**Robotic lawn mower for small gardens**

**Who and why**
- Nordic house owners with up to 500 m² of lawn who want it kept short without mowing it themselves.
- The mower works alone inside a buried boundary wire and returns to its station to charge.

**Market**
- 20,000 a year, at the cheap end of the market. Cost matters in every choice.

**Performance**
- Covers 500 m² every two days, working 12 hours a day.
- Cuts at least 150 mm wide.
- Cutting height from 25 to 55 mm or more, in steps no coarser than 12 mm.
- Climbs a 25% slope.
- Ratings: 18 V, 35 W on average, cutter at 3,000 rpm, 1 hour for each charge.
- Sound power below 65 dB(A).

**Size**
- At most 630 × 410 × 270 mm and 8 kg. One person carries it.

**Safety**
- To suit EN 50636-2-107.
- An obvious stop control on top. Pressing it, lifting the mower or tipping it stops the cutter within 2 seconds.
- At least 80 mm from the cutting circle to the outside of the body.
- Notices a bump from any side.

**Environment**
- Outdoors all season in sun, rain and wet clippings: IP44.
- Goes home when it rains.

**Must fit**
- The existing station. Its tongue is 8 mm thick, with the underside 127 mm above the ground and two contacts on that underside, 40 mm apart. It supplies 21 V at 1.5 A.

**Service**
- The owner changes the cutting edges with one simple tool.
- The battery can be replaced without opening the main electronics.

# The design

**What 35 watts will cut**

The power budget decides the cutter. One hour at 35 W is 35 Wh. Five 18650 cells in series give 18 V × 2 Ah = 36 Wh, so they cover it only when new. A second row of cells would give comfort, but it costs as much as the first and adds mass, so I stay with five.

A heavy cutting bar is out at this power. I use a light disc with three thin blades that swing on pivots and fold back from a stone. The tips run on a 170 mm circle, and at 3,000 rpm they move at π × 0.17 × 50 = 27 m/s. The width limit would allow a cut of 250 mm with 80 mm kept clear each side, but the swept width, and the cutting power with it, would grow by half. At 170 mm, one hour at 0.37 m/s sweeps 0.17 × 0.37 × 3,600 = 226 m².

The motor drives the disc directly: 0.14 N·m at 3,000 rpm is 44 W at the shaft. A belt or gears would add noise and another thing to seal.

**Wheels that leave the grass standing**

Two large driven wheels at the back steer by their difference in speed, and casters carry the nose. Steered front wheels would need another motor and linkage. A single caster is cheaper than two, but it would flatten the grass in the middle, just before the blades reach it. Two casters, 98 mm either side of the centre line, run with their middles outside the 85 mm cutting radius. The price is a tight fit: each caster sweeps about 63 mm around its swivel and passes the cutter's shield with roughly 3 mm to spare, from which the play of both must still be taken.

The drive wheels are 204 mm across their lugs. On a 25% slope a 7.2 kg mower needs 17 N against gravity and, by my estimate, 7 N against the grass. That is 24 × 0.102 / 2 = 1.2 N·m at each wheel. A 36 mm planetary gear motor at 139:1 gives 2 N·m rated, 4 N·m peak and 35 rpm, which is 0.37 m/s.

I could put the wheel straight on the gearbox shaft. Then a sideways push of 70 N at the tread, about the mower's own weight, would bend that shaft with 70 × 0.102 = 7.1 N·m. Instead, a separate stainless axle runs in a 6002 and a 6902 bearing, 14 mm apart between centres. Each takes about 7.1 / 0.014 = 510 N, and the gearbox only supplies torque through a D bore.

**Raising a spinning motor by hand**

An electric lift would need a motor, a gear and a position sensor for a setting that changes a few times a season. A dial turns a six-start acetal sleeve instead, and the nut on the motor's cup rides up and down on two 6 mm rods. The lead is 45 mm, so five positions 80° apart give 20 to 60 mm in steps of 10.

Such a steep thread may creep under vibration. The cutter weighs about 10 N, which turns the sleeve with at most 10 × 45 / 2π = 72 N·mm, and a sprung plunger in notches under the dial must hold it. That takes a spring force of 72 / (27 × tan 33°) = 4.1 N, which isn't specified yet. An EPDM bellows keeps the moving cup sealed to the chassis, and the motor leads hang in a loop long enough for the 40 mm travel.

**A shell that feels**

Separate switches behind a bumper sense only where they are fitted, and each must be sealed. I let the whole outer shell float on four rubber buffers, 15 mm across and 30 mm high, with 5 mm of travel each way. Magnets under its nose and tail move above three-axis Hall sensors inside the sealed deck. They can tell a bump from a lift, and need no hole in the wall.

I estimate the four buffers at 5 N/mm together, so they absorb ½ × 5 × 5² = 63 mJ. A mower at full speed carries ½ × 7.2 × 0.37² = 0.49 J. A head-on bump therefore reaches the stops, where two ribs of the shell meet pads on the chassis.

When the mower is lifted, each caster also drops 10 mm and its magnet leaves a Hall switch. The stop button carries two magnets on a yoke. Both their switches must conduct to close the motor power switch, so a broken wire also stops the mower.

**One dry tub**

Electronics, gear motors and blade motor sit in one chassis tub under one deck. A silicone ring, 5 mm high when free, is squeezed to 4 between them. The battery has its own bay, open from below behind a gasketed hatch, so replacing it leaves the main seal alone.

At 20,000 a year, moulds pay for nearly all the large pieces. They ask for even walls of about 2.6 to 3 mm, draft, rounded roots and thin ribs. The tub is PP-GF30 for stiffness at low cost. The deck, top cover and bumper are ASA, which stands up to sun. The shell body is cheaper PP, which fades and turns brittle in the sun unless stabilised, so a UV-stabilised grade must still be specified.

Deck and tub expand differently. With a difference of about 50 millionths per kelvin, 280 mm and 40 K make 0.56 mm. The deck's sixteen screws therefore pass slots that point at the dial, and three pins in similar slots keep the dial centred over the cutter.

Bearings, shaft seals, motors, battery, buffers and standard screws are bought. The blades are stamped and hardened, and the small stainless pins and the blades' screws are headed.

**Leads, assembly and service**

Every lead that reaches a circuit board ends there in a keyed plug. The leads of the boundary and lift sensors run along the tub's walls, and one lead joins deck and tub, long enough to plug in with the deck lying alongside.

Assembly starts with the tub: bellows, guide and cutter, then drives, casters and boards. The deck closes it, the dial goes on, and the finished shell is lowered and held by four nuts and two limit screws. Wheels, disc and battery come last. A blade comes off from below with one 3 mm hexagon key. The battery needs four hatch screws and two strap screws.

**Against the brief**

- Coverage: to be tested. Allowing 2 hours to charge, four runs a day sweep about 900 m², or 3.6 times the lawn in two days before turns and overlap.
- Cut width: met, 170 mm against 150.
- Height: met, 20 to 60 mm in steps of 10, against 25 to 55 in steps of 12.
- 25% slope: torque met, 1.2 against 2 N·m. Grip on wet grass is to be tested, once the load on the drive wheels is worked out. There is no mechanical wheel brake, and shorted windings only slow a turning wheel, so gear friction must hold a parked mower with 17 × 0.102 / 2 = 0.87 N·m at each wheel, also to be tested. If it creeps, it needs a brake.
- 18 V and 3,000 rpm: met by the pack and motor ratings.
- 35 W and 1 hour: to be tested. A new pack lasts 36 / 35 = 1.03 hours if the average draw stays at 35 W, with no reserve for ageing or heavy grass. The station's 21 V also loses a diode's drop before a pack that is full at 21 V. Cells of 2.5 Ah and a MOSFET for the diode would help, but aren't in the model yet.
- Noise: to be tested.
- Size: met, about 569 × 363 × 243 mm against 630 × 410 × 270.
- Mass: met, 7.2 kg against 8. A grip under the tail serves for carrying.
- Cutter stop: to be tested. With an estimated inertia of 2.5 × 10⁻⁴ kg·m², rated torque stops it in 2.5 × 10⁻⁴ × 314 / 0.14 = 0.6 seconds. A tilt sensor joins the lift switches and the stop button.
- Stop control on top: met, a red button of 104 × 42 mm.
- EN 50636-2-107: to be tested.
- Distance to the blades: met, about 95 mm at the flank and 90 with the shell pushed 5 mm aside, against 80.
- Bump from any side: provided for, sensitivity to be tested.
- IP44: to be tested, above all at the bellows and shaft seals. So are the colour and toughness of the PP shell after a season in the sun.
- Rain: two pins on the deck sense it. The return home is to be tested, as is staying inside the boundary wire, for which there are two coils.
- Station: the tongue fits an 8.75 mm gap and presses the contacts down 2.25 to 3 mm. Docking on soft ground is to be tested.
- Volume: the processes suit 20,000 a year, but cycle and assembly times must be worked out to show it. Cost: not costed, and to be priced before release.
- Service: met for blades and battery.

design.py (build123d, millimetres) builds the pieces and their assembly, and ends with product, the parts list, where each made piece names the folder of its shop programs. Its other words: bodies: what moves as one, the first standing still; joins: how the copies of a body hold; joints: a tree, each at 0 in the pose drawn; holds_by: the pair that keeps a setting, or hand, or load; lifted: off the floor for this move; stops: copies that meet at the end of a range; couples: gears, screws, belts and cables; followers: pushed along until they touch; rolls: how it runs on the floor; springs: their two ends; cables: drawn only; order: each copy with the way it comes from, and how far; show: about six seconds of the product at work; slack: loose by nature, but captive; along: threaded on before the wire is fixed; yearly: how many are made in a year; spec: the ratings, loads, sizes and flows of such a product; drives: what moves each axis. Part 1 of 4:

FILE: design.py
"""Boundary-wire robotic lawn mower. x forward, y to its left, z up from the lawn."""

import math
from functools import cache
from itertools import accumulate

from build123d import *


SUB, BOTH = Mode.SUBTRACT, Mode.INTERSECT
SIDES = (1, -1)  # left, right
DRAFT = 1  # degrees on moulded walls
PIN_DRAFT = 0.6  # degrees on bosses, ribs and bores
GRIP = 0.06  # interference of a steel part in a plastic seat; moulded seats scatter more, so shoulders or crush ribs hold the bearings
SEAM = 0.3  # gap between outer panels
CORNER_R, ROOT_R = 1.5, 0.7  # inside corners of mouldings: between two walls, and at the roots of ribs and bosses


# ---------------------------------------------------------------- shared features
def tan(degrees):
    return math.tan(math.radians(degrees))


def polar(r, degrees, x=0):
    return x + r * math.cos(math.radians(degrees)), r * math.sin(math.radians(degrees))


def pair(*places):
    """Each place on the left, and its mirror image on the right."""
    return [(p[0], side * p[1], *p[2:]) for p in places for side in SIDES]


def peg(d, z0, z1, at=(0, 0), draft=PIN_DRAFT):
    """A boss or core pin, d across at z0, that narrows toward z1."""
    plane = Plane((at[0], at[1], z0), x_dir=(1, 0, 0), z_dir=(0, 0, z1 - z0))
    if not draft:
        return Solid.make_cylinder(d / 2, abs(z1 - z0), plane)
    return Solid.make_cone(d / 2, d / 2 - abs(z1 - z0) * tan(draft), abs(z1 - z0), plane)


def outline(corners, inset=0, radius=0):
    """A polygon (anticlockwise) moved inward by inset; a third number of a corner is its own radius."""
    points, radii = [], []
    for a, b, c in zip(corners[-1:] + corners, corners, corners[1:] + corners[:1]):
        u, v = (Vector(p[1] - q[1], q[0] - p[0]).normalized() for p, q in ((a, b), (b, c)))
        points.append(Vector(b[0], b[1]) + (u + v) * (inset / (1 + u.dot(v))))
        r = b[2] if len(b) > 2 else radius
        radii.append((r and max(r - math.copysign(1, u.cross(v).Z) * inset, 0.3), u, v))
    edges, ends = [], []
    for p, (r, u, v) in zip(points, radii):
        turn = math.copysign(1, u.cross(v).Z)
        centre = p + (u + v) * (turn * r / (1 + u.dot(v)))
        ends.append((centre - u * turn * r, centre - (u + v).normalized() * turn * r, centre - v * turn * r))
    for this, following in zip(ends, ends[1:] + ends[:1]):
        if (this[0] - this[2]).length > 1e-6:
            edges.append(Edge.make_three_point_arc(*this))
        edges.append(Edge.make_line(this[2], following[0]))
    return Wire(edges)


def stack(corners, *levels, radius=0, plane=Plane.XY):
    """A drafted body over a polygon, through levels of (height, inset)."""
    return Solid.make_loft([plane.offset(z) * outline(corners, inset, radius) for z, inset in levels], ruled=True)


def pad(corners, z0, z1, inset=0, radius=0, draft=DRAFT, plane=Plane.XY):
    """A body over a polygon at z0 that narrows toward z1 by its draft."""
    return stack(corners, (z0, inset), (z1, inset + abs(z1 - z0) * tan(draft)), radius=radius, plane=plane)


def oblong(length, width, at=(0, 0)):
    return [(at[0] + i * length / 2, at[1] + j * width / 2) for i, j in ((1, -1), (1, 1), (-1, 1), (-1, -1))]


def whole(left):
    """A symmetric polygon from the corners of its left half, nose first."""
    return left + [(p[0], -p[1], *p[2:]) for p in left[::-1] if p[1]]


def rib(a, b, z0, z1, thick=1.8):
    """A rib from a to b, thick at its root z0."""
    way = Vector(b[0] - a[0], b[1] - a[1])
    return pad(oblong(way.length, thick), z0, z1, draft=PIN_DRAFT, plane=Plane(((a[0] + b[0]) / 2, (a[1] + b[1]) / 2, 0), x_dir=way, z_dir=(0, 0, 1)))


def across(corners, half=260, inset=0, radius=0):
    """A side view (x, z), drawn right through the mower."""
    return Solid.extrude(Face(Plane.XZ.offset(-half) * outline(corners, inset, radius)), (0, -2 * half, 0))


def turned(section, at=(0, 0), radius=0):
    """A section (r, z) revolved about a vertical axis."""
    face = Face(Plane.XZ * outline(section, 0, radius))
    return Pos(at[0], at[1]) * Solid.revolve(face, 360, Axis.Z)


def around(shape, count, start=0):
    return [shape.rotate(Axis.Z, start + 360 * k / count) for k in range(count)]


def mirrored(shape):
    return [shape, shape.mirror(Plane.XZ)]


def steps(points):
    return [0, *accumulate((Vector(b) - Vector(a)).length for a, b in zip(points, points[1:]))]


def sewn(faces):
    solid = Solid(Shell(faces))
    return solid if solid.volume > 0 else Solid(solid.wrapped.Complemented())


def notches(part, where=lambda middle: True, outside=False):
    """The sharp inside corners of a solid, or its outside ones, chosen by where their middles lie."""
    sides = {}
    for face in part.faces():
        for edge in face.edges():
            if where(edge @ 0.5):
                sides.setdefault(edge, []).append(face.normal_at(edge @ 0.5))
    turns = {edge: n[0].cross(n[1]).dot(edge % 0.5) for edge, n in sides.items() if len(n) == 2}
    return [edge for edge, turn in turns.items() if (turn if outside else -turn) > 0.3]


def rounded(form, radius, where):
    """A form with the chosen outside corners rounded."""
    form = form.solid()
    return form.fillet(radius, notches(form, where, outside=True))


def along_ribs(corners):
    """Of these corners, all but the short ones across the ends and tops of ribs."""
    return [edge for edge in corners if edge.length > 3.2]


def rooted(base, features):
    """Ribs and bosses on a base, with their roots rounded."""
    form = base.fuse(*features).solid()
    return form.fillet(ROOT_R, notches(form))


# Thread-forming screws: 4.2 x 16 in housings, 2.9 x 9.5 at boards and trim
PILOT, CLEAR, BOSS = 3.5, 4.6, 8.6
SMALL_PILOT, SMALL_CLEAR, SMALL_BOSS = 2.4, 3.2, 6.4
INSERT_BOSS = 10


def boss(at, seat_z, root_z, small=False):
    """A screw boss from its seat to its root, with the pilot hole right through."""
    outer, pilot = (SMALL_BOSS, SMALL_PILOT) if small else (BOSS, PILOT)
    return peg(outer + 2 * abs(root_z - seat_z) * tan(PIN_DRAFT), root_z, seat_z, at).cut(peg(pilot, seat_z, root_z, at))


def insert_boss(at, seat_z, root_z):
    """A boss that stands on its seat with a heat-set insert M4 x 8, and room above it for a stud."""
    return peg(INSERT_BOSS + 2 * (root_z - seat_z) * tan(PIN_DRAFT), root_z, seat_z, at).cut(peg(5, seat_z, seat_z + 8.5, at, 0), peg(4.8, seat_z + 8.5, root_z, at))


# ---------------------------------------------------------------- outer shell
SHELL_WALL, COVER_WALL = 3, 2.6
# Plan of the body, left half from the nose back: at the waist, at the foot of the nose band and at its top.
WAIST_Z, BAND_Z, SHELF_Z, STEP_Z = 111, 130, 174, 180
WAIST = [(397, 0), (396, 40), (392, 78), (384, 111), (373, 137), (353, 160), (325, 173), (290, 177), (240, 177), (170, 177), (90, 177)]
BAND_FOOT = [(396, 0), (395, 40), (391, 78), (383, 110), (372, 136), (352, 159), (324, 172), (290, 175), (240, 174), (170, 172), (90, 169)]
BAND_TOP = [(378, 0), (377, 34), (373, 66), (366, 93), (355, 114), (337, 133), (313, 145), (283, 149), (238, 148), (170, 145), (90, 143)]
SEAT = [(460, 0), (460, SHELF_Z), (194, SHELF_Z), (182, STEP_Z, 12), (40, STEP_Z), (40, 0)]  # the top cover stands on this line
# Wheel arches and tail: side views (x, z) at distances y from the middle, from the front foot over the top to the tail's edge.
FENDER = {
    176: [(133, 107), (130, 134), (121, 160), (104, 184), (82, 205), (53, 220), (20, 227), (-13, 227), (-41, 223), (-66, 214), (-87, 201)],
    158: [(135, 107), (132, 136), (123, 163), (106, 187), (84, 208), (54, 222), (20, 228), (-14, 228), (-44, 224), (-72, 214), (-98, 197)],
    138: [(141, 107), (137, 139), (127, 167), (108, 190), (85, 209), (54, 222), (20, 228), (-15, 229), (-48, 225), (-80, 213), (-111, 192)],
    105: [(144, 107), (140, 140), (129, 168), (109, 190), (85, 209), (53, 222), (16, 227), (-22, 229), (-59, 225), (-96, 210), (-132, 182)],
    55: [(144, 107), (140, 140), (129, 168), (109, 190), (84, 209), (50, 222), (10, 227), (-33, 230), (-77, 226), (-117, 205), (-157, 169)],
    0: [(144, 107), (140, 140), (129, 168), (109, 190), (84, 209), (49, 222), (8, 227), (-37, 230), (-83, 226), (-124, 203), (-167, 164)],
}
ARCH = [(117, 63), (123, 83), (127, 105), (126, 127), (120, 150), (108, 173), (91, 193), (68, 209), (40, 219), (8, 222), (-26, 220), (-56, 211), (-76, 200), (-87, 189)]
TAIL_EDGE = (-190, 138)
SKIRT_EDGE = [(460, 50), (240, 53), (190, 55), (150, 58)]
SCOOP = [(149, 146, 8), (240, 195), (240, 260), (40, 260), (40, 146)]  # the hollow ahead of each arch, at its floor
SCOOP_Z, SCOOP_FALL, SCOOP_BLEND = 100, 24, 6
SCOOP_SIDE = [(280, SCOOP_Z), (280, 240), (80, 240), (137, SCOOP_Z, 20)]  # its floor sweeps up into the arch
SKIRT_BEAD = [(-2, -1), (1.5, -1), (1.4, 2.5), (-2, 6)]  # section (outward, up) along the skirt's edge
BEAD = 4  # the lip above the bumper
BEAD_DROP = [(290, WAIST_Z), (272, 101), (254, 89), (243, 77), (236, 55), (232, 37)]
BUMPER_Z = 101
BUMPER_TOP = [(460, 0), (460, BUMPER_Z), (300, BUMPER_Z, 30), (249, 72, 14), (240, 37), (240, 0)]
SLOT = [(-57, 118, 5), (57, 118, 5), (55, 131, 8), (40, 151, 8), (-40, 151, 8), (-55, 131, 8)]  # charging slot (y, z)
SLOT_FRAME = [(-74, 127), (-74, 97), (74, 97), (74, 127), (66, 132, 8), (45, 159, 10), (-45, 159, 10), (-66, 132, 8)]
BAND_SIDE = [(460, 129), (460, 197), (135, 197), (194, 123, 14), (290, 126)]
BAND_END = [(100, 120), (205, 120), (202.5, 130), (149, 180), (100, 180)]  # blunts the band where it runs out into the scoop
BAND_SINK, BAND_WALL, BAND_TOP_Z = 1.2, 2.2, SHELF_Z - 0.1
OPENING = whole([(351, 58), (327, 104), (296, 139), (246, 139), (232, 122), (110, 121), (50, 112), (-22, 110), (-72, 66)])  # under the top cover
# Top cover: rings (x, y, z) from the nose to the tail.
COVER_EDGE = [(374, 0, 192), (372, 48, 192), (362, 91, 192), (338, 126, 192), (296, 143, 191), (230, 144, 190), (160, 141, 191), (100, 139, 205), (50, 139, 226), (4, 136, 232),
              (-16, 131, 231), (-32, 125, 231), (-45, 117, 230), (-71, 93, 229), (-81, 79, 229), (-88, 60, 229), (-92, 33, 229), (-94, 0, 229)]
COVER_SHOULDER = [(362, 0, 203), (360, 45, 203), (350, 84, 203), (328, 114, 204), (290, 130, 207), (230, 131, 212), (160, 130, 216), (100, 129, 222), (50, 128, 232), (4, 125, 236),
                  (-14, 121, 235), (-28, 115, 235), (-40, 107, 235), (-65, 85, 234), (-74, 73, 234), (-80, 57, 234), (-83, 32, 234), (-85, 0, 234)]
COVER_CROWN = [(341, 0, 212), (339, 39, 212), (329, 71, 212), (311, 95, 214), (280, 107, 218), (228, 110, 223), (160, 111, 228), (100, 112, 231), (50, 113, 235), (4, 112, 238),
               (-11, 110, 238), (-23, 105, 238), (-33, 97, 238), (-57, 76, 237), (-66, 66, 237), (-71, 53, 237), (-73, 31, 237), (-75, 0, 237)]
COVER_RIM = [(313, 0, 217), (310, 31, 217), (299, 54, 218), (283, 71, 220), (262, 81, 222), (224, 86, 225), (160, 90, 230), (100, 93, 233), (50, 96, 236), (4, 96, 238),
             (-9, 96, 238), (-18, 93, 238), (-26, 86, 238), (-50, 67, 237), (-58, 59, 237), (-62, 49, 237), (-64, 30, 237), (-65, 0, 237)]
COVER_FLANK = [0.2, 0.2, 0.2, 0.25, 0.3, 0.25, 0.15, 0.08, *[0.06] * 10]  # outward run for each millimetre down
RIM_RUN, RIM_DROP, COVER_FOOT = 6, [12, 12, 12, 12, 12, 10, 8.5, 9.5, 11.5, *[12] * 9], 157  # the bevel of the opening
GATE_X, GATE_LONG = 267, 7  # each flank has a foot across the seam, under which the gate lies
GATE_POCKETS = [((9, 8.5), (377, 0)), *(((6, 9), p) for p in pair((GATE_X, 149)))]  # size and place of the pockets for the gate marks of bezel and cover
GATE_POCKET_Z = SHELF_Z - 0.8
BEZEL_SIDE = [(460, SHELF_Z), (460, 187), (316, 187, 6), (299, SHELF_Z)]
STRIP_SIDE = [(460, 178.5), (460, 182.5), (317, 182.5, 4), (308, 176.5), (315, 176.5), (319, 178.5)]
BEZEL_WALL, STRIP_SINK, TAB = 4.6, 1.4, 2
LAMP_SIDE, LAMP_THICK = [(460, 179), (460, 182), (320, 182), (320, 179)], 1.5  # an LED strip behind the diffuser
LAMP_LEAD, LAMP_HOLE = (24, 180.5), 3  # (y, z) of its lead's way through the bezel
SIGNS, SIGN, SIGN_PITCH, SIGN_AT, SIGN_SINK = 5, (10, 19), 11.8, (170, 73.5), 0.6  # sunk fields of the warning signs, on the right skirt
CREASE_DROP = [(302, 86), (288, 78), (274, 67), (266, 55), (255, 43), (236, 41)]
BUMPER_FOOT = [(460, 0), (460, 55), (252, 55), (236, 52), (236, 0)]
COMB_Z, COMB_REACH = 75, 14
COMB = [(-126, 47), (126, 47), (121, 60), (110, COMB_Z, 10), (-110, COMB_Z, 10), (-121, 60)]
TEETH, TOOTH_PITCH, TOOTH_Z = 11, 19.3, 61
# Fastenings of the shell (x, y, z of the joint)
TAB_SCREWS = pair((359, 46, SHELF_Z + TAB))
SHELF_SCREWS = pair((326, 119, SHELF_Z), (215, 131, 190), (152, 129, 194))
WELL_SCREWS = pair((10, 123, 217), (-83, 26, 216.5))
BUMPER_POST = 67  # long
BUMPER_SCREWS = pair((255, 165, BUMPER_FOOT[1][1]), (372, 77, COMB_Z))  # z: the foot of the post, clear of the caster's swing wherever the shell floats
FRONT_POSTS, REAR_POSTS, POST_TOP = pair((258, 127)), pair((-88, 110)), 180
POSTS = FRONT_POSTS + REAR_POSTS  # the shell floats on four rubber buffers
SHELL_PLAY = 5  # how far it gives to a bump before it meets its stops
NOSE_STOP_X, NOSE_STOP_Y, NOSE_STOP_Z = 368, 61, 130  # face, middle and foot of the tub's two pads
LIMIT_POSTS, LIMIT_Z, LIMIT_WASHER = pair((-129, 70)), 144, 1.25  # posts through the tub's tail eyes; after 3 mm of lift a washer under each carries the chassis
GRIP_X, GRIP_WIDE = -148, 92  # the carrying grip under the tail
PODS = [(324, 0, 193), (-91, 0, 200)]  # tops of the deck's two sensor pods, each under a magnet of the shell
MAGNET_D, MAGNET_H, MAGNET_GAP = 8, 4, 4


def normals(plan):
    """Inward directions at the points of a left half that starts on the centre line."""
    points = [Vector(p[0], p[1]) for p in plan]
    ends = [Vector(plan[1][0], -plan[1][1]), *points, points[-1] * 2 - points[-2] if plan[-1][1] else Vector(plan[-2][0], -plan[-2][1])]
    ways = [(b - a).normalized() * (c - b).length + (c - b).normalized() * (b - a).length for a, b, c in zip(ends, ends[1:], ends[2:])]
    return [Vector(-w.Y, w.X).normalized() for w in ways]


def moved(plan, inset, z=None, rise=0):
    """A ring moved inward; inset and z are numbers, or one for each point."""
    each = lambda v: v if isinstance(v, list) else [v] * len(plan)
    return [Vector(p[0], p[1], (p[2] if h is None else h) + rise) + n * d for p, n, d, h in zip(plan, normals(plan), each(inset), each(z))]


def bows(rings, pace):
    """A body through curves round the nose, each given by its left half and closed across its back."""
    wires = []
    for left in rings:
        points = [Vector(p.X, -p.Y, p.Z) for p in left[:0:-1]] + left
        wires.append(Wire([Edge.make_spline(points, parameters=[-t for t in pace[:0:-1]] + pace), Edge.make_line(points[-1], points[0])]))
    return Solid.make_loft(wires, ruled=True)


def loop(left):
    """A closed ring of the top cover."""
    pace = steps(COVER_CROWN)
    speeds = ((left[1] - left[0]).length / pace[1], (left[-1] - left[-2]).length / (pace[-1] - pace[-2]))
    return Wire(mirrored(Edge.make_spline(left, [(0, speeds[0], 0), (0, -speeds[1], 0)], parameters=pace, scale=False)))


@cache
def hull(wall=0):
    """Nose and flanks, with wall taken off."""
    low, high = 27, 199
    slope = [math.hypot(1, math.dist(a, b) / (SHELF_Z - BAND_Z)) * wall for a, b in zip(BAND_FOOT, BAND_TOP)]
    t = (high - BAND_Z) / (SHELF_Z - BAND_Z)
    top = [(p[0] + (q[0] - p[0]) * t, p[1] + (q[1] - p[1]) * t) for p, q in zip(BAND_FOOT, BAND_TOP)]
    return bows([moved(WAIST, wall - (WAIST_Z - low) * tan(2), low), moved(WAIST, wall, WAIST_Z), moved(BAND_FOOT, slope, BAND_Z), moved(top, slope, high)], steps(WAIST))


def nose_plan(drop):
    """The waist, with closer points where an edge along it drops at the bumper's ends; and that edge's heights."""
    return WAIST[:7] + [(313, 175)] + [(x, WAIST[7][1]) for x, _ in drop], [drop[0][1]] * 8 + [z for _, z in drop]


@cache
def bead(wall=0):
    """The lip that frames the bumper."""
    plan, top = nose_plan([(x + wall * min(k / 3, 1), z) for k, (x, z) in enumerate(BEAD_DROP)])
    top = [z - 0.4 * wall for z in top]
    lean = lambda zs, d: [d - (WAIST_Z - z) * tan(PIN_DRAFT) for z in zs]
    rise, low = [z + 2 for z in top], [z - BEAD for z in top]
    return bows([moved(plan, lean([17] * len(plan), wall - BEAD), 17), moved(plan, lean(low, wall - BEAD), low), moved(plan, lean(rise, wall + 2), rise), moved(plan, wall + 8, 119)], steps(plan))


@cache
def fender(wall=0):
    """Both wheel arches and the tail between them."""
    grid = [[Vector(x, y, z) for x, z in FENDER[abs(y)]] for y in sorted({side * y for y in FENDER for side in SIDES})]
    sections, foot = [], 22
    for i, row in enumerate(grid):
        before, after = grid[max(i - 1, 0)], grid[min(i + 1, len(grid) - 1)]
        points = []
        for k, p in enumerate(row):
            along = row[min(k + 1, len(row) - 1)] - row[max(k - 1, 0)]
            inward = Vector(-along.Z, 0, along.X).normalized()
            points.append(p + inward * wall * math.hypot(1, (after[k] - before[k]).dot(inward) / (after[k].Y - before[k].Y)))
        points[-1] += (points[-2] - points[-1]).normalized() * wall * 0.6
        front, back = points[0], points[-1]
        feet = Vector(back.X - (back.Z - foot) * tan(2), back.Y, foot), Vector(front.X + (front.Z - foot) * tan(3), front.Y, foot)
        sections.append(Wire([Edge.make_spline(points, parameters=steps(FENDER[138])), Edge.make_line(back, feet[0]), Edge.make_line(*feet), Edge.make_line(feet[1], front)]))
    return Solid.make_loft(sections) & pad(oblong(800, 2 * (max(FENDER) - 0.2 - wall)), 77, 267, draft=PIN_DRAFT)


@cache
def scoop(wall=0):
    way = Vector(-0.2, 1, -tan(SCOOP_FALL))
    side = Face(Plane.XZ.offset(-SCOOP[0][1]) * outline(SCOOP_SIDE, -1.1 * wall))
    hollow = (stack(SCOOP, (47, 3.5 - wall), (207, -6.5 - wall)) & Solid.extrude(Pos(way * -20) * side, way * 80)).solid()
    foot = [edge for edge in hollow.edges() if all(end.Y < 200 and end.Z < 125 for end in edge.vertices()) and edge.center().Y < 180]
    return hollow.fillet(SCOOP_BLEND + wall, foot)


def skirt_bead():
    flank = lambda z: WAIST[-1][1] + (WAIST_Z - z) * tan(2)
    return Solid.make_loft([Wire.make_polygon([(x, flank(z) + a, z + b) for a, b in SKIRT_BEAD]) for x, z in SKIRT_EDGE[1:] + [ARCH[0], (105, 65)]], ruled=True)


@cache
def body_form(wall=0):
    nose = (hull(wall) & across(SEAT, inset=wall)).cut(*mirrored(scoop(wall)))
    return nose.fuse(bead(wall)).fuse(fender(wall))


def underside(rise=0):
    """All that lies below the shell's lower edge: the arch, the skirt and the tail."""
    arch = [Vector(x, 260, z) + Vector(x, 0, z - ARCH[2][1]).normalized() * rise for x, z in ARCH]
    rest = [arch[-1], *(Vector(x, 260, z + rise) for x, z in [TAIL_EDGE, (-260, TAIL_EDGE[1]), (-260, -20), (SKIRT_EDGE[0][0], -20), *SKIRT_EDGE]), arch[0]]
    return Solid.extrude(Face(Wire([Edge.make_spline(arch), *(Edge.make_line(a, b) for a, b in zip(rest, rest[1:]))])), (0, -520, 0))


def from_front(corners, inset=0, back=350):
    """A front view (y, z), drawn through the nose with a little draft."""
    return stack(corners, (back, inset + (395 - back) * tan(DRAFT)), (460, inset - 65 * tan(DRAFT)), plane=Plane.YZ)


def band_zone(inset=0):
    return across(BAND_SIDE, inset=inset).cut(from_front(SLOT_FRAME, -inset))


def opening(inset=0):
    return pad(OPENING, 250, 160, inset, 20)


def wells(wall=0):
    """Pockets in the arches that take the rear bosses of the top cover."""
    return [peg(12.6 + 2 * wall, 245, z - wall, (x, y), 2) for x, y, z in WELL_SCREWS]


def shelf_posts(wall=0):
    """Hollow posts on the shelf, where the cover stands highest above it: their bores, or with wall their outsides."""
    return [peg(9 + 2 * wall, (SHELF_Z if x > SEAT[2][0] else STEP_Z) - (1 if wall else 8), z - SHELL_WALL + 1.5 * wall, (x, y)) for x, y, z in SHELF_SCREWS if z > STEP_Z]


def stays():
    # Ribs that reach down behind the bumper and take a knock on it into the body
    ribs = []
    for p, n in list(zip(WAIST, normals(WAIST)))[2:7]:
        at = lambda inset: Vector(p) + n * inset
        ribs += [rib(tuple(at(start)), tuple(at(8)), 150, z, 3) & body_form(1.5) for start, z in ((-3, BUMPER_Z), (-1.1, BUMPER_Z - 6))]
    return [copy for one in ribs for copy in mirrored(one)]


def nose_stops():
    """Two ribs that meet the tub's pads at a head-on bump."""
    back = NOSE_STOP_X + SHELL_PLAY
    return [rib((back - 0.3, side * NOSE_STOP_Y), (420, side * NOSE_STOP_Y), 170, NOSE_STOP_Z - 6, 2.8) & hull(1.5) for side in SIDES]


def limit_post(at):
    """A boss with an insert, braced by four fins."""
    fin = rib((3, 0), (20, 0), 210, 162, 2.4) & across([(0, 210), (0, 162), (4, 162), (20, 210)], 5)
    return [insert_boss(at, LIMIT_Z, 200), *(Pos(at) * one for one in around(fin, 4))]


def tail_grip():
    """A second wall inside the tail's edge, tied to it by ribs: a broad bar for the fingers."""
    ribs = [rib((GRIP_X, y), (-175, y), 190, 145, 2.2) for y in (GRIP_WIDE * (k / 6 - 0.5) for k in range(7))]
    return ribs[0].fuse(*ribs[1:], rib((GRIP_X, -GRIP_WIDE / 2 - 1.1), (GRIP_X, GRIP_WIDE / 2 + 1.1), 190, 145, 2.6))


def magnet_post(pod):
    at, z = pod[:2], pod[2] + MAGNET_GAP
    return peg(MAGNET_D + 5, 230, z, at).cut(peg(MAGNET_D + 0.15, z, z + MAGNET_H, at), peg(MAGNET_D - 1.4, z, 231, at))


def magnet_clip(pod):
    """Glue doesn't hold on PP: the magnet snaps in behind the barbs of four fingers."""
    at, z, r = pod[:2], pod[2] + MAGNET_GAP, MAGNET_D / 2
    fingers = [(r + 0.2, z - 1.2), (r + 1.3, z - 1.2), (r + 1.6, 230), (r - 1, 230), (r - 0.7, z + MAGNET_H), (r + 0.05, z + MAGNET_H), (r + 0.05, z), (r - 0.3, z - 0.35)]
    return turned(fingers, at).cut(*(Pos(at) * slit for slit in around(rib((-9, 0), (9, 0), z - 2, z + 8, 2.4), 4)[:2]))


def sign_fields(grow=0):
    x, z = SIGN_AT
    return [pad(oblong(*SIGN, (x + (k - SIGNS // 2) * SIGN_PITCH, z)), 170, 200, -grow, 0.8, 0, Plane.XZ) for k in range(SIGNS)]


def gate_pockets():
    return [pad(oblong(*size, at), SHELF_Z + 1, GATE_POCKET_Z, radius=1, draft=5) for size, at in GATE_POCKETS]


def make_shell_body():
    with BuildPart() as body:
        add(body_form())
        add(body_form(SHELL_WALL), mode=SUB)
        add([field.cut(hull(SIGN_SINK)) for field in sign_fields()], mode=SUB)
        add(mirrored(skirt_bead()))
        add(tail_grip() & fender(1.5))
        add([underside(), across(BUMPER_TOP), from_front(SLOT)], mode=SUB)
        add(band_zone().cut(hull(BAND_SINK)), mode=SUB)
        add([opening(), *gate_pockets()], mode=SUB)
        add([cup & fender(1.5) for cup in wells(SHELL_WALL)])
        add(shelf_posts(2))
        add(wells() + shelf_posts(), mode=SUB)
        add([boss((x, y), z + BUMPER_POST, 172) & hull(2.2) for x, y, z in BUMPER_SCREWS])
        add([insert_boss(p, POST_TOP, 230) & fender(1.5) for p in REAR_POSTS])
        add([part & fender(1.5) for part in [magnet_clip(PODS[1]), *(part for p in LIMIT_POSTS for part in limit_post(p))]])
        add(stays() + nose_stops())
        add([peg(CLEAR, z + 1, z - 8, (x, y), 0) for x, y, z in TAB_SCREWS + SHELF_SCREWS + WELL_SCREWS], mode=SUB)
    return body.part


def make_nose_band():
    with BuildPart() as band:
        add(hull(BAND_SINK - BAND_WALL))
        add(hull(BAND_SINK), mode=SUB)
        add(band_zone(0.1) & across(oblong(600, 200, (250, BAND_TOP_Z - 100))), mode=BOTH)
        add([*mirrored(scoop(SEAM)), across(BAND_END), *gate_pockets()], mode=SUB)
    return band.part


def cover_rings(wall=0):
    """From the foot up the flank, over the crown and down the bevel of the opening."""
    foot = moved(COVER_EDGE, [wall - run * (p[2] - COVER_FOOT) for run, p in zip(COVER_FLANK, COVER_EDGE)], COVER_FOOT)
    steep = [math.atan2(b[2] - a[2], math.dist(a[:2], b[:2])) for a, b in zip(COVER_EDGE, COVER_CROWN)]
    edge = moved(COVER_EDGE, wall * 0.9, rise=-wall * 0.6)
    shoulder = moved(COVER_SHOULDER, [wall * math.sin(a) for a in steep], [p[2] - wall * math.cos(a) for p, a in zip(COVER_SHOULDER, steep)])
    crown = moved(COVER_CROWN, wall * 0.25, rise=-wall)
    rim = moved(COVER_RIM, -wall * 0.6, rise=-wall)
    lip = moved(COVER_RIM, RIM_RUN - wall * 0.9, [p[2] - drop for p, drop in zip(COVER_RIM, RIM_DROP)], -wall * 0.4)
    return foot, [edge, shoulder, crown, rim], lip


def ring_body(*rings):
    """A ring-shaped solid whose section runs through the rings; a list of rings is one flowing face."""
    groups = [[loop(r) for r in g] if isinstance(g[0], list) else [loop(g)] for g in rings]
    faces = [f for g in groups if len(g) > 1 for f in Shell.make_loft(g).faces()]
    for a, b in zip(groups, groups[1:] + groups[:1]):
        faces += Shell.make_loft([a[-1], b[0]], ruled=True).faces()
    return sewn(faces)


@cache
def under_cover():
    """The room under the top cover, up to the middle of its wall."""
    foot, top, _ = cover_rings(COVER_WALL / 2)
    return ring_body(foot, top, cover_rings(0.1)[2], moved(COVER_RIM, RIM_RUN + 4, COVER_FOOT))


def cover_seat(gap=SEAM):
    feet = across(oblong(GATE_LONG, 4, (GATE_X, SHELF_Z + 2)), 300)
    return [across(SEAT, inset=-gap).cut(feet), (Pos(0, 0, gap) * fender()).cut(opening(2)), across(BEZEL_SIDE, inset=-gap)]


def make_top_cover():
    foot, top, lip = cover_rings()
    foot_in, top_in, lip_in = cover_rings(COVER_WALL)
    with BuildPart() as cover:
        add(ring_body(foot, top, lip, lip_in, top_in[::-1], foot_in))
        fillet(notches(cover.part), COVER_WALL / 2)  # behind the bevel of the opening
        for tool in cover_seat():
            add(tool, mode=SUB)
        posts = [boss((x, y), z, 245) for x, y, z in TAB_SCREWS + SHELF_SCREWS + WELL_SCREWS] + [insert_boss(p, POST_TOP, 245) for p in FRONT_POSTS]
        add([post & under_cover() for post in posts + [magnet_post(PODS[0])]])
    return cover.part


@cache
def brow(wall=0):
    """The flank of the top cover, which the light bezel carries on down to the nose band."""
    foot, (edge, *_), _ = cover_rings()
    return bows([moved([tuple(p) for p in ring], wall, z)[:6] for ring, z in ((foot, COVER_FOOT), (edge, COVER_EDGE[0][2]))], steps(COVER_CROWN)[:6])


def lamp_way():
    return Plane.YZ * peg(LAMP_HOLE, 360, 385, LAMP_LEAD, 0)


def make_light_bezel():
    with BuildPart() as bezel:
        add(brow())
        add(brow(BEZEL_WALL), mode=SUB)
        add(across(BEZEL_SIDE), mode=BOTH)
        add(across(STRIP_SIDE, inset=-0.1).cut(brow(STRIP_SINK + 0.1)), mode=SUB)
        add([across(LAMP_SIDE, inset=-0.15).cut(brow(STRIP_SINK + 0.2 + LAMP_THICK)), lamp_way()], mode=SUB)
        for x, y, z in TAB_SCREWS:  # forked tabs under the bosses of the top cover
            add(Pos(0, y) * across([(x - 5, SHELF_Z), (x + 19, SHELF_Z), (x + 19, z + 0.16), (x - 5, z - 0.1)], 6.5) & brow(2.5))
            add(pad(oblong(14, CLEAR + 0.2, (x - 4.6, y)), z + 1, z - 4, radius=2.2, draft=0), mode=SUB)
    return bezel.part


def make_light_strip():
    with BuildPart() as strip:
        add(brow(-0.1))
        add(brow(STRIP_SINK), mode=SUB)
        add(across(STRIP_SIDE), mode=BOTH)
    return strip.part


def make_lamp():
    """Bought by the metre, and stuck into the bezel's inner groove."""
    with BuildPart() as lamp:
        add(brow(STRIP_SINK + 0.2))
        add(brow(STRIP_SINK + 0.2 + LAMP_THICK), mode=SUB)
        add(across(LAMP_SIDE), mode=BOTH)
    return lamp.part


@cache
def bumper_form(wall=0):
    plan, crease = nose_plan(CREASE_DROP)
    crease = [z + 0.3 * wall for z in crease]
    lean = lambda zs, d: [d + wall + (BUMPER_Z - z) * tan(DRAFT) for z in zs]
    under = [z - 4 for z in crease]
    return bows([moved(plan, wall + 9, 27), moved(plan, lean(under, 2.5 - BEAD), under), moved(plan, lean(crease, -BEAD), crease), moved(plan, wall - BEAD - 0.2, WAIST_Z)], steps(plan))


def comb_teeth(wall=0):
    teeth = []
    for k in range(TEETH):
        y = (k - TEETH // 2) * TOOTH_PITCH
        front = WAIST[0][0] - 0.8 - y * y / 1000
        root, tip = oblong(12.5, 10, (front - 6.25, y)), oblong(7, 6, (front - 7.5, y))
        teeth.append(Solid.make_loft([Pos(0, 0, COMB_Z + 0.5 + 2 * wall) * outline(root, wall, 2.5), Pos(0, 0, TOOTH_Z + wall) * outline(tip, wall, 2.5)], ruled=True))
    return teeth


def bumper_bores(wall=0):
    return [peg(10 + 2 * wall, z - 1, z + BUMPER_POST - SHELL_WALL + wall, (x, y)) for x, y, z in BUMPER_SCREWS]


def make_bumper():
    with BuildPart() as bumper:
        add(bumper_form())
        add(bumper_form(SHELL_WALL), mode=SUB)
        add(across(BUMPER_TOP, inset=SEAM), mode=BOTH)
        add([across(BUMPER_FOOT), from_front(COMB)], mode=SUB)
        add((pad(oblong(60, 204, (390, 0)), COMB_Z, COMB_Z + 2.5) & bumper_form(1.5)).cut(hull(COMB_REACH + 2)))  # the comb's floor
        for x, y, z in BUMPER_SCREWS:  # posts
            reach = (0, math.copysign(7, y)) if z < COMB_Z else (7, 0)
            add(pad(oblong(17 + 2 * abs(reach[0]), 17 + 2 * abs(reach[1]), (x + reach[0], y + reach[1])), z, z + 2.6, radius=8) & bumper_form(1.4))
            add(peg(14.6, z, z + BUMPER_POST, (x, y)))
        add(comb_teeth())
        add(comb_teeth(2) + bumper_bores() + [peg(CLEAR, z + BUMPER_POST, z + BUMPER_POST - 5, (x, y), 0) for x, y, z in BUMPER_SCREWS], mode=SUB)
    return bumper.part


# ---------------------------------------------------------------- chassis
AXLE_X, WHEEL_R = -8, 102
DIAL_X = 166  # the dial, the height sleeve and the blade spindle share one axis
DIAL = (DIAL_X, 0)
WALL = 3
TUB = whole([(340, 66, 18), (307, 119.5, 20), (284, 119.5, 20), (262, 108, 20), (-55, 108, 25), (-104, 70, 20)])  # outside of the wall, at the rim
SUMP_Z, FLOOR_Z, FLANGE_Z, RIM_Z = 58, 104, 147, 154  # undersides of the two floors and of the flange; top of the rim
TUB_SIDE = [(400, FLOOR_Z), (400, 200), (-150, 200), (-150, SUMP_Z), (48, SUMP_Z, 10), (56, FLOOR_Z, 10)]
GROOVE, LIP, LEDGE_Z = 4.6, 2.2, FLANGE_Z + WALL
DECK_SCREWS = pair((351.5, 22), (342, 85), (300, 131), (236, 119.5), (145, 119.5), (50, 119.5), (-45, 119.5), (-115.5, 45))
DECK_PINS, DECK_PIN_D = [*pair((DIAL_X, 119.5)), (351.5, 0)], 5  # in slots that point at the dial, they centre the deck's bush over the cutter
HOLDER_SCREWS, HOLDER_JOINT = pair((354, 41)), 128
CASTERS, COLUMN_Z, COLUMN_TOP = pair((295, 98)), 104, LEDGE_Z  # the casters are level with the tips of the lugs, which on a lawn sink in
CASTER_BEARING_Z, CASTER_DROP = (COLUMN_Z, 126), 10  # off the lawn each stem slides down through its bearings
B608, B6002, B6902 = (8, 22, 7), (15, 32, 9), (15, 28, 7)  # bore, outside, width
CRUSH_RIBS, CRUSH_RIB_D, CRUSH_BORE = 6, 2, 21.7  # in the lower seat, which is open downward: they keep its bearing when the stem drops
PORT_D, PORT_Y, MOUNT_PITCH = 44, 120, 48  # the gearmotors' ports
CUTTER_HOLE, GUIDE_SCREWS = 114, [polar(67, a, DIAL_X) for a in (45, 135, 225, 315)]
BAY_X, BAY_TOP, BATTERY = -55, 136, (26, 100, 70)
HATCH_X, BAY, LEAD_WAY = -61, (45, 130), (21, 76, (-71, 0))  # the mouth of the bay, and the way of the lead behind the pack
HATCH_SCREWS, STRAP_SCREWS, STRAP_Z = pair((HATCH_X - 31, 42), (HATCH_X + 31, 42)), pair((BAY_X, 57)), 63
MAIN_BOARD_AT, MAIN_BOARD = (6, 0, 146), (132, 144)
MAIN_HOLES = pair((-62, 42), (60, 56))
NOSE_BOARD_AT, NOSE_BOARD, NOSE_HOLES = (312, 0, 117), (30, 96), pair((0, 26))
LIFT_BOARD, LIFT_HOLES, LIFT_Z = oblong(24, 44, (0, 16)), [(-8, 21), (8, 21)], COLUMN_TOP + 2  # its origin lies over a caster's stem
LIFT_BOARDS = [Pos(x, y, LIFT_Z) * Rot(0, 0, 180 * (y > 0)) for x, y in CASTERS]
VENT, BAY_GROMMET, NOSE_GROMMET_Z, CABLE_Y = (272, 0), (-71, 26), 133, 84
GROMMET_HOLE = 16  # a JST VH plug of three ways passes it
ROOF_Z, ROOF_RIB_Y = 135, 14  # two ribs hold the charging station's tongue down on the contacts
POST_SEAT_Z = FLANGE_Z - 2  # under the ears that carry the shell


@cache
def tub_form(wall=0):
    return rounded(pad(TUB, RIM_Z, 40, wall) & across(TUB_SIDE, inset=wall), CORNER_R + WALL - wall, lambda p: p.Z < FLANGE_Z)


def bay(wall=0):
    """The battery's room, open from below: a recess for the strap, a pocket that locates the pack at its top, and the way of its lead."""
    pockets = [pad(corners, BAY_TOP + wall, SUMP_Z, -0.1 - wall, radius, -DRAFT) for corners, radius in ((oblong(*BATTERY[:2], (BAY_X, 0)), 5), (oblong(*LEAD_WAY), 4))]
    recess = pad(oblong(*BAY, (HATCH_X, 0)), SUMP_Z, STRAP_Z + wall, -wall, 4)
    return rounded(recess, ROOT_R + wall / 2, lambda p: p.Z > STRAP_Z - 0.1).fuse(rounded(pockets[0].fuse(pockets[1]), CORNER_R + wall / 2, lambda p: p.Z > BAY_TOP - 0.1))


def port(side):
    """Where a gearmotor passes the wall: z points outward along the axle."""
    return Plane((AXLE_X, 0, WHEEL_R), x_dir=(1, 0, 0), z_dir=(0, side, 0))


def ears():
    """Plates at the flange that carry the buffers, the eyes of the shell's limit posts, and the shelf over the charging contacts."""
    plates = [pad(oblong(30, 44, (x + 1, y - math.copysign(7, y))), FLANGE_Z, LEDGE_Z, radius=14) for x, y in REAR_POSTS]
    plates += [pad(oblong(26, 36, (x, y - math.copysign(7, y))), FLANGE_Z, LEDGE_Z, radius=11) for x, y in FRONT_POSTS]
    plates += [pad(oblong(70, 32, (x + 19, y)), FLANGE_Z, LEDGE_Z, radius=15) for x, y in LIMIT_POSTS]
    return plates + [pad(oblong(50, 2 * NOSE_STOP_Y + 14, (NOSE_STOP_X - 20, 0)), FLANGE_Z, LEDGE_Z)]


def nose_pads():
    """Under the shelf: a boxed pad for each of the shell's stop ribs, and the ramps over the charging tongue."""
    back, parts = TUB[0][0] - 6, []
    for y in (NOSE_STOP_Y, -NOSE_STOP_Y):
        box = oblong(NOSE_STOP_X - back, 11, ((NOSE_STOP_X + back) / 2, y))
        parts.append((Pos(1.5, 0) * pad(box, FLANGE_Z, NOSE_STOP_Z, draft=PIN_DRAFT)).cut(pad(box, NOSE_STOP_Z, FLANGE_Z, 2.6, 0, PIN_DRAFT)))
    ramp = across([(back, ROOF_Z), (NOSE_STOP_X - 14, ROOF_Z, 6), (NOSE_STOP_X - 1, FLANGE_Z), (back, FLANGE_Z)])
    return parts + [rib((back, y), (NOSE_STOP_X, y), FLANGE_Z, ROOF_Z, 2.4) & ramp for y in (ROOF_RIB_Y, -ROOF_RIB_Y)]


def on_board(at, holes):
    return [(at[0] + x, at[1] + y) for x, y in holes]


def board_posts():
    """Place, foot and top of the posts under the main board, the boundary board and the lift boards."""
    main = [(p, BAY_TOP if p[0] < 0 else FLOOR_Z, MAIN_BOARD_AT[2]) for p in on_board(MAIN_BOARD_AT, MAIN_HOLES)]
    lift = [(tuple((at * Pos(p)).position)[:2], FLOOR_Z, LIFT_Z) for at in LIFT_BOARDS for p in LIFT_HOLES]
    return main + [(p, FLOOR_Z, NOSE_BOARD_AT[2]) for p in on_board(NOSE_BOARD_AT, NOSE_HOLES)] + lift


def post_cores():
    """Cores from below that keep the tall posts hollow."""
    return [peg(4, foot - 1, top - 12, p) for p, foot, top in board_posts() if top - foot > 20]


def lower_seat():
    """The room of a caster's lower bearing, between crush ribs that rise toward its shoulder."""
    low, top = COLUMN_Z, COLUMN_Z + B608[2]
    crush_rib = peg(CRUSH_RIB_D, top, low, ((CRUSH_BORE + CRUSH_RIB_D) / 2, 0))
    return peg(B608[1] - GRIP, low, top, draft=0).cut(*around(crush_rib, CRUSH_RIBS, 180 / CRUSH_RIBS))


def tub_room():
    """The hollow of the tub, round the battery's bay and all that stands on the floors."""
    webs = [rib((x, side * 70), (x, side * 106), FLOOR_Z + 1, FLOOR_Z + 12) for x in (90, 232) for side in SIDES]
    webs += [rib((DIAL_X, side * a), (DIAL_X, side * b), FLOOR_Z + 1, 132, 2.4) for a, b in ((72, CABLE_Y - 2.4), (CABLE_Y + 2.4, 106)) for side in SIDES]  # forks for the leads
    webs += [rib((AXLE_X + 26, y), (51, y), SUMP_Z + 2, SUMP_Z + 14) for y in (-60, 0, 60)]
    posts = [peg(SMALL_BOSS + 2 * (top - foot) * tan(DRAFT), foot + 1, top, p, DRAFT) for p, foot, top in board_posts()]
    posts += [peg(BOSS + 0.4, SUMP_Z + 1, SUMP_Z + 18, p) for p in HATCH_SCREWS] + [peg(BOSS + 0.4, STRAP_Z + 1, STRAP_Z + 19, p) for p in STRAP_SCREWS]
    posts += [rib((TUB[4][0] + 3, y), (x, y), SUMP_Z + 1, SUMP_Z + 17, 3) for x, y in HATCH_SCREWS[2:]]
    for (x, y), side in zip(CASTERS, SIDES):  # the casters' columns, tied to the walls and braced on the floor
        webs += [peg(29, FLOOR_Z + 1, COLUMN_TOP, (x, y))]
        webs += [Pos(x, y) * rib(polar(12, side * a), polar(r, side * a), FLOOR_Z + 1, top, 2.6) for a, r, top in ((32, 19.5, 142), (90, 19.5, 142), (180, 32, 126), (270, 32, 126))]
    room = tub_form(WALL).cut(bay(WALL), *webs).solid()
    return room.fillet(ROOT_R, along_ribs(notches(room, lambda p: p.Z < RIM_Z - 0.1, outside=True))).cut(*posts)


def make_chassis_tub():
    floor = FLOOR_Z + WALL
    with BuildPart() as tub:
        add(tub_form())
        add(pad(TUB, FLANGE_Z, RIM_Z, -GROOVE - LIP - 0.1))
        fillet(notches(tub.part), CORNER_R)
        add(ears() + nose_pads())
        for side in SIDES:  # ribs under the ears, and the gearmotors' ports
            add([rib((a, side * b), (c, side * d), FLANGE_Z + 1, FLANGE_Z - 12, 2.4) for a, b, c, d in ((248, 106, 248, 129), (268, 109, 268, 130), (-73, 91, -78, 115), (-92, 78, -100, 104))])
            add(port(side) * peg(PORT_D + 8.4, 105, PORT_Y))
        fillet(along_ribs(notches(tub.part)), ROOT_R)
        add([port(side) * peg(BOSS + 0.6, 105, PORT_Y, p) for side in SIDES for p in oblong(MOUNT_PITCH, MOUNT_PITCH)])
        add([port(side) * rib((a * 0.72, b * 0.72), (a * 0.9, b * 0.9), 105, PORT_Y - 1, 2.4) for side in SIDES for a, b in oblong(MOUNT_PITCH, MOUNT_PITCH)])
        add([peg(BOSS, FLOOR_Z + 1, floor - 16, p) for p in GUIDE_SCREWS])
        add(across([(NOSE_STOP_X - 0.2, NOSE_STOP_Z - 1), (400, NOSE_STOP_Z - 1), (400, RIM_Z), (NOSE_STOP_X - 0.12, RIM_Z), (NOSE_STOP_X, FLANGE_Z)]), mode=SUB)  # the face of the nose stops
        add([peg(13, FLANGE_Z, POST_SEAT_Z, p) for p in POSTS])
        add([peg(BOSS + 1.4, FLANGE_Z, RIM_Z, p) for p in DECK_SCREWS + DECK_PINS] + [peg(BOSS + 1.4, FLANGE_Z, RIM_Z - 17, p) for p in DECK_SCREWS])
        add([turned([(0, RIM_Z), (DECK_PIN_D / 2, RIM_Z), (DECK_PIN_D / 2 - 0.04, RIM_Z + 3.5), (1.4, RIM_Z + 5.5), (0, RIM_Z + 5.5)], p) for p in DECK_PINS])
        add([peg(BOSS + 1, FLANGE_Z, HOLDER_JOINT, p) for p in HOLDER_SCREWS])
        add(tub_room(), mode=SUB)
        add(rounded(pad(TUB, RIM_Z, LEDGE_Z, -GROOVE).cut(pad(TUB, LEDGE_Z, RIM_Z)), 1, lambda p: p.Z < LEDGE_Z + 0.1), mode=SUB)  # the seal's groove
        add([bay(), *post_cores()], mode=SUB)
        holes = [peg(PILOT, RIM_Z, RIM_Z - 18, p) for p in DECK_SCREWS] + [peg(PILOT, HOLDER_JOINT, RIM_Z, p) for p in HOLDER_SCREWS]
        holes += [peg(PILOT, floor, floor - 13.6, p) for p in GUIDE_SCREWS] + [peg(PILOT, SUMP_Z, SUMP_Z + 15.5, p) for p in HATCH_SCREWS]
        holes += [peg(PILOT, STRAP_Z, STRAP_Z + 16.5, p) for p in STRAP_SCREWS] + [peg(SMALL_PILOT, top, top - 8.7, p) for p, _, top in board_posts()]
        holes += [peg(CUTTER_HOLE, floor, FLOOR_Z, DIAL, 0), peg(4, floor, FLOOR_Z, VENT, 0), peg(GROMMET_HOLE, BAY_TOP + WALL, BAY_TOP, BAY_GROMMET, 0)]
        holes += [peg(4.4, POST_SEAT_Z, LEDGE_Z, p) for p in POSTS] + [peg(INSERT_BOSS + 2 * SHELL_PLAY + 0.2, LEDGE_Z, FLANGE_Z, p) for p in LIMIT_POSTS]
        holes += [peg(5.6, FLANGE_Z, RIM_Z - 2.6, p) for p in DECK_PINS] + [Plane.YZ * peg(GROMMET_HOLE, 330, 345, (0, NOSE_GROMMET_Z), 0)]
        low, high = CASTER_BEARING_Z
        for p in CASTERS:  # seats of two bearings 608
            holes += [Pos(p) * lower_seat(), peg(19.6, high, low, p), peg(B608[1] - GRIP, high, high + B608[2], p, 0), peg(22.6, COLUMN_TOP, high + B608[2], p)]
        for side in SIDES:
            holes += [port(side) * peg(PORT_D + 0.4, PORT_Y, 100), *(port(side) * peg(PILOT, PORT_Y, PORT_Y - 11, p) for p in oblong(MOUNT_PITCH, MOUNT_PITCH))]
        add(holes, mode=SUB)
    return tub.part


def make_perimeter_seal():
    """Drawn free, 5 high; the deck squeezes it to 4."""
    levels = ((LEDGE_Z, 0.9), (LEDGE_Z + 1.2, 0), (LEDGE_Z + 3.4, 0.1), (LEDGE_Z + 5, 1.1))
    with BuildPart() as seal:
        add(stack(TUB, *[(z, 0.55 - GROOVE + d) for z, d in levels]))
        add(stack(TUB, *[(z, -0.55 - d) for z, d in levels]), mode=SUB)
    return seal.part


HATCH, GASKET, GASKET_SQUEEZED = (76, 146), 3, 2

def make_battery_hatch():
    """z = 0 is the face on the gasket."""
    with BuildPart() as hatch:
        add(pad(oblong(*HATCH), 0, -WALL, radius=16))
        add(pad(oblong(BAY[0] - 1, BAY[1] - 1), 0, 3.8, radius=3.5).cut(pad(oblong(BAY[0] - 4.6, BAY[1] - 4.6), 3.8, 0, radius=2)))  # locating lip
        add([peg(7.4, 0, GASKET_SQUEEZED, (x - HATCH_X, y)) for x, y in HATCH_SCREWS])  # stops that set the squeeze
        with Locations([(x - HATCH_X, y) for x, y in HATCH_SCREWS]):
            Hole(CLEAR / 2, 5)
    return hatch.part


GASKET_OUT, GASKET_IN, GASKET_R = (BAY[0] + 9, BAY[1] + 10), (BAY[0] + 0.6, BAY[1] + 0.6), (8, 4)


def make_hatch_gasket():
    """Closed-cell foam, drawn free."""
    with BuildPart() as gasket:
        with BuildSketch():
            RectangleRounded(*GASKET_OUT, GASKET_R[0])
            RectangleRounded(*GASKET_IN, GASKET_R[1], mode=SUB)
        extrude(amount=GASKET)
    return gasket.part


STRAP, STRAP_R = (16, 127, 1), 3


def make_battery_strap():
    with BuildPart() as strap:
        with BuildSketch():
            RectangleRounded(*STRAP[:2], STRAP_R)
            with Locations([(0, y) for _, y in STRAP_SCREWS]):
                Circle(CLEAR / 2, mode=SUB)
        extrude(amount=STRAP[2])
    return strap.part


PAD, PAD_R = (20, 36, 4), 3  # drawn free; the bay squeezes it to 3


def make_battery_pad():
    with BuildPart() as foam:
        with BuildSketch():
            RectangleRounded(*PAD[:2], PAD_R)
        extrude(amount=PAD[2])
    return foam.part


# Charging contacts behind the slot, drawn free. The station's tongue, 8 thick, is led between the skids and the tub's roof ribs, and presses each crown down 2.3 to 3 mm with 1.5 to 2 N
TRAY_Z, TRAY = 117, [(384, 52, 4), (345, 52, 2), (345, -52, 2), (384, -52, 4)]
TRAY_SIDE = [(390, 100), (390, TRAY_Z + 5), (366, FLANGE_Z), (340, FLANGE_Z), (340, 100)]
CONTACTS, CONTACT_Z = pair((353, 20)), 119
CONTACT_WIDTH, CONTACT_THICK, CONTACT_R, CONTACT_STROKE = 10, 0.25, 3, 3
CONTACT_PATH = [(-4.5, 0), (7, 0), (19, 10), (23, 10), (34, 3)]  # underside (x, z) from its screw: foot, rise, crown and a lead-in of 32 degrees
SKID_Z = CONTACT_Z + CONTACT_PATH[2][1] + CONTACT_THICK - CONTACT_STROKE
SKID_SIDE = [(357.5, 100), (383.5, 100), (383.5, TRAY_Z + 1), (371, SKID_Z, 6), (357.8, SKID_Z)]
TAG_THICK, TAG_LONG = 0.8, 13  # ring terminals, with their barrels toward the middle


def holder_cups(wall=0):
    return [peg(9.2 + 2 * wall, TRAY_Z - WALL - 1, HOLDER_JOINT - WALL + wall, p) for p in HOLDER_SCREWS]


def make_contact_holder():
    with BuildPart() as holder:
        add(pad(TRAY, TRAY_Z - WALL, FLANGE_Z - 2) & across(TRAY_SIDE))
        add(pad([(400, 49), (347.6, 49), (347.6, -49), (400, -49)], FLANGE_Z, TRAY_Z), mode=SUB)
        add(pad(oblong(12, 56, (345, 0)), FLANGE_Z, TRAY_Z + 7), mode=SUB)  # way for the leads
        add([peg(13.6, TRAY_Z - 1, HOLDER_JOINT, p) for p in HOLDER_SCREWS] + [rib((x, y), (x, math.copysign(50, y)), TRAY_Z - 1, HOLDER_JOINT, 5) for x, y in HOLDER_SCREWS])
        add([pad(oblong(10.5, 14, (x - 1.5, y)), TRAY_Z - 1, CONTACT_Z, radius=1) for x, y in CONTACTS])  # seats
        add([rib((x, y + side * 6.3), (x + 32, y + side * 6.3), TRAY_Z - 1, SKID_Z, 2.2) & across(SKID_SIDE) for x, y in CONTACTS for side in SIDES])  # skids: they clock the strip and limit its stroke
        add([pad(oblong(20, CONTACT_WIDTH + 0.6, (TRAY[0][0] + 3, y)), TRAY_Z - WALL, TRAY_Z + 1, radius=1, draft=-DRAFT) for _, y in CONTACTS], mode=SUB)  # notches into which the tips dip
        add([peg(SMALL_BOSS, TRAY_Z - 1, CONTACT_Z - 11, p) for p in CONTACTS])
        add(holder_cups() + [peg(CLEAR, HOLDER_JOINT, TRAY_Z, p, 0) for p in HOLDER_SCREWS] + [peg(SMALL_PILOT, CONTACT_Z, CONTACT_Z - 12, p) for p in CONTACTS], mode=SUB)
    return holder.part


def contact_line():
    """The middle of the strip."""
    return [(x, z + CONTACT_THICK / 2) for x, z in CONTACT_PATH]


def make_charging_contact():
    with BuildPart() as contact:
        with BuildSketch(Plane.XZ):
            with BuildLine():
                FilletPolyline(*contact_line(), radius=CONTACT_R + CONTACT_THICK / 2)
            trace(line_width=CONTACT_THICK)
        extrude(amount=CONTACT_WIDTH / 2, both=True)
        Hole(SMALL_CLEAR / 2, 2)
    return contact.part


# ---------------------------------------------------------------- control deck
DECK_WALL, DECK_Z, DECK_BEND, DECK_CURVE = 2.6, 220, 105, 800  # the top is flat back from DECK_BEND, and falls toward the nose on this radius
DECK_PLAN, DECK_FALL = whole([(400, 100), (-24, 100, 20), (-65, 62, 20)]), 33  # edge of the flat top, and the lean of the faces below it
PANEL_X, PANEL, PANEL_Z, OVERLAY, KEY_HIGH = 49, (84, 110), 224.3, 0.2, 0.8
KEYS, KEY = [(28, (k - 1.5) * 24.4) for k in range(4)], (16, 19)
WINDOW_X, WINDOW, PANE = 60, (32, 73), 2
DIAL_BOSS_R, DIAL_BOSS_Z = 68, 221.5
SCALE_R, SCALE_SINK = (53, 63.5), 1
STOP_X, STOP, STOP_TRAVEL, STOP_WELL_Z = -28, (42, 104), 4.5, 215
STOP_Z = STOP_WELL_Z + STOP_TRAVEL
STOP_STEMS, STOP_BUSH, STEM_SEAL_DEEP, GLAND_THICK = pair((STOP_X, 28)), (207, 217), 1.9, 1.6
STOP_MAGNETS, SMALL_MAGNET, STOP_MAGNET_TOP = pair((STOP_X, 42)), (6, 3), 206  # on a yoke under the display board, north pole up
RAIN_PINS, RAIN_Z = [(105.5, 61), (116, 61)], 221
SPIGOT_D, BUSH_Z = 20, (204, 224)
GLAND_D, GLAND_DEEP, GLAND_MOUTH = 23.2, 4, 1.5  # round the spigot, for an O-ring 20 x 2
LEAD_IN, SPIGOT_TOP = 18, BUSH_Z[1] + 2  # the spigot's end and the gland's mouth lead the ring in at this angle (ISO 3601-2)
DETENT_R, DETENT_Z, DETENT_D = 27, 208, 6.4
ROD_R, ROD_D, ROD_Z = 51, 6, (112, 212)
DISPLAY_BOARD_AT, BOARD = (PANEL_X, 0, 208.4), 1.6
DISPLAY_HOLES = pair((32, 44), (-37, 44)) + [(-37, 0)]
HALL_BOARD, HALL_SINK, HALL_HOLES = (14, 40), 5, pair((0, 16))  # a bump board hangs this far under the top of its pod
LAMP_SOCKET, SOCKET_HOLE = (325, 43, 174), 8.2  # in a niche of the nose
POINTER, CLICK, CLICKS = 20, 80, 5  # the dial's angle as drawn (60 mm), and from one height to the next


def deck_top(drop=0):
    """All below the deck's top face."""
    face = Face(Plane.YZ.offset(DECK_BEND) * outline(oblong(260, 120, (0, DECK_Z - drop - 60))))
    return Solid.extrude(face, (-260, 0, 0)).fuse(Solid.revolve(face, 22, Axis((DECK_BEND, 0, DECK_Z - DECK_CURVE), (0, 1, 0))))


@cache
def deck_form(wall=0):
    walls = pad(TUB, RIM_Z - 1, 240, 0.4 + wall, draft=2)
    form = walls & deck_top(wall) & stack(DECK_PLAN, *[(z, (z - DECK_Z) * tan(DECK_FALL) + 1.18 * wall) for z in (145, 225)])
    form = rounded(form, CORNER_R + DECK_WALL - wall, lambda p: p.Z > RIM_Z)
    pods = [pad(oblong(length, 50, (x, y)), RIM_Z, z - wall, wall, 5, 2) & walls for (x, y, z), length in zip(PODS, (24, 40))]
    niche = pad(oblong(40, 23, (LAMP_SOCKET[0] + 10, LAMP_SOCKET[1])), 230, LAMP_SOCKET[2] - wall, -wall, 6)
    panel = stack(oblong(*PANEL, (PANEL_X, 0)), (DECK_Z - 2 - wall, 0.4 * wall - 7), (PANEL_Z - wall, 0.4 * wall), radius=12)
    crown = turned([(0, 190), (DIAL_BOSS_R + 14 - wall, 190), (DIAL_BOSS_R + 1.5 - wall, DIAL_BOSS_Z - 1.5 - wall, 1), (DIAL_BOSS_R - 1 - wall, DIAL_BOSS_Z - wall), (0, DIAL_BOSS_Z - wall)], DIAL)
    well = pad(oblong(*STOP, (STOP_X, 0)), 230, STOP_WELL_Z - wall, -1 - wall, STOP[0] / 2 - 0.1)
    drain = pad(oblong(40, 8, (STOP_X - 35, 0)), 230, STOP_WELL_Z - wall, -wall)
    return form.fuse(panel, crown, *pods).cut(well, drain, niche)


def radial_slot(at, long, wide):
    """Through the deck's flange, pointing at the dial: deck and tub shrink and swell unlike."""
    return pad(oblong(long, wide), RIM_Z, RIM_Z + WALL, radius=wide / 2 - 0.1, draft=0, plane=Plane((*at, 0), x_dir=(at[0] - DIAL_X, at[1], 0), z_dir=(0, 0, 1)))


def dial_gland():
    r, top = GLAND_D / 2, BUSH_Z[1]
    return turned([(0, top - GLAND_DEEP), (r, top - GLAND_DEEP), (r, top - GLAND_MOUTH, 1), (r + GLAND_MOUTH * tan(LEAD_IN), top), (0, top)], DIAL)
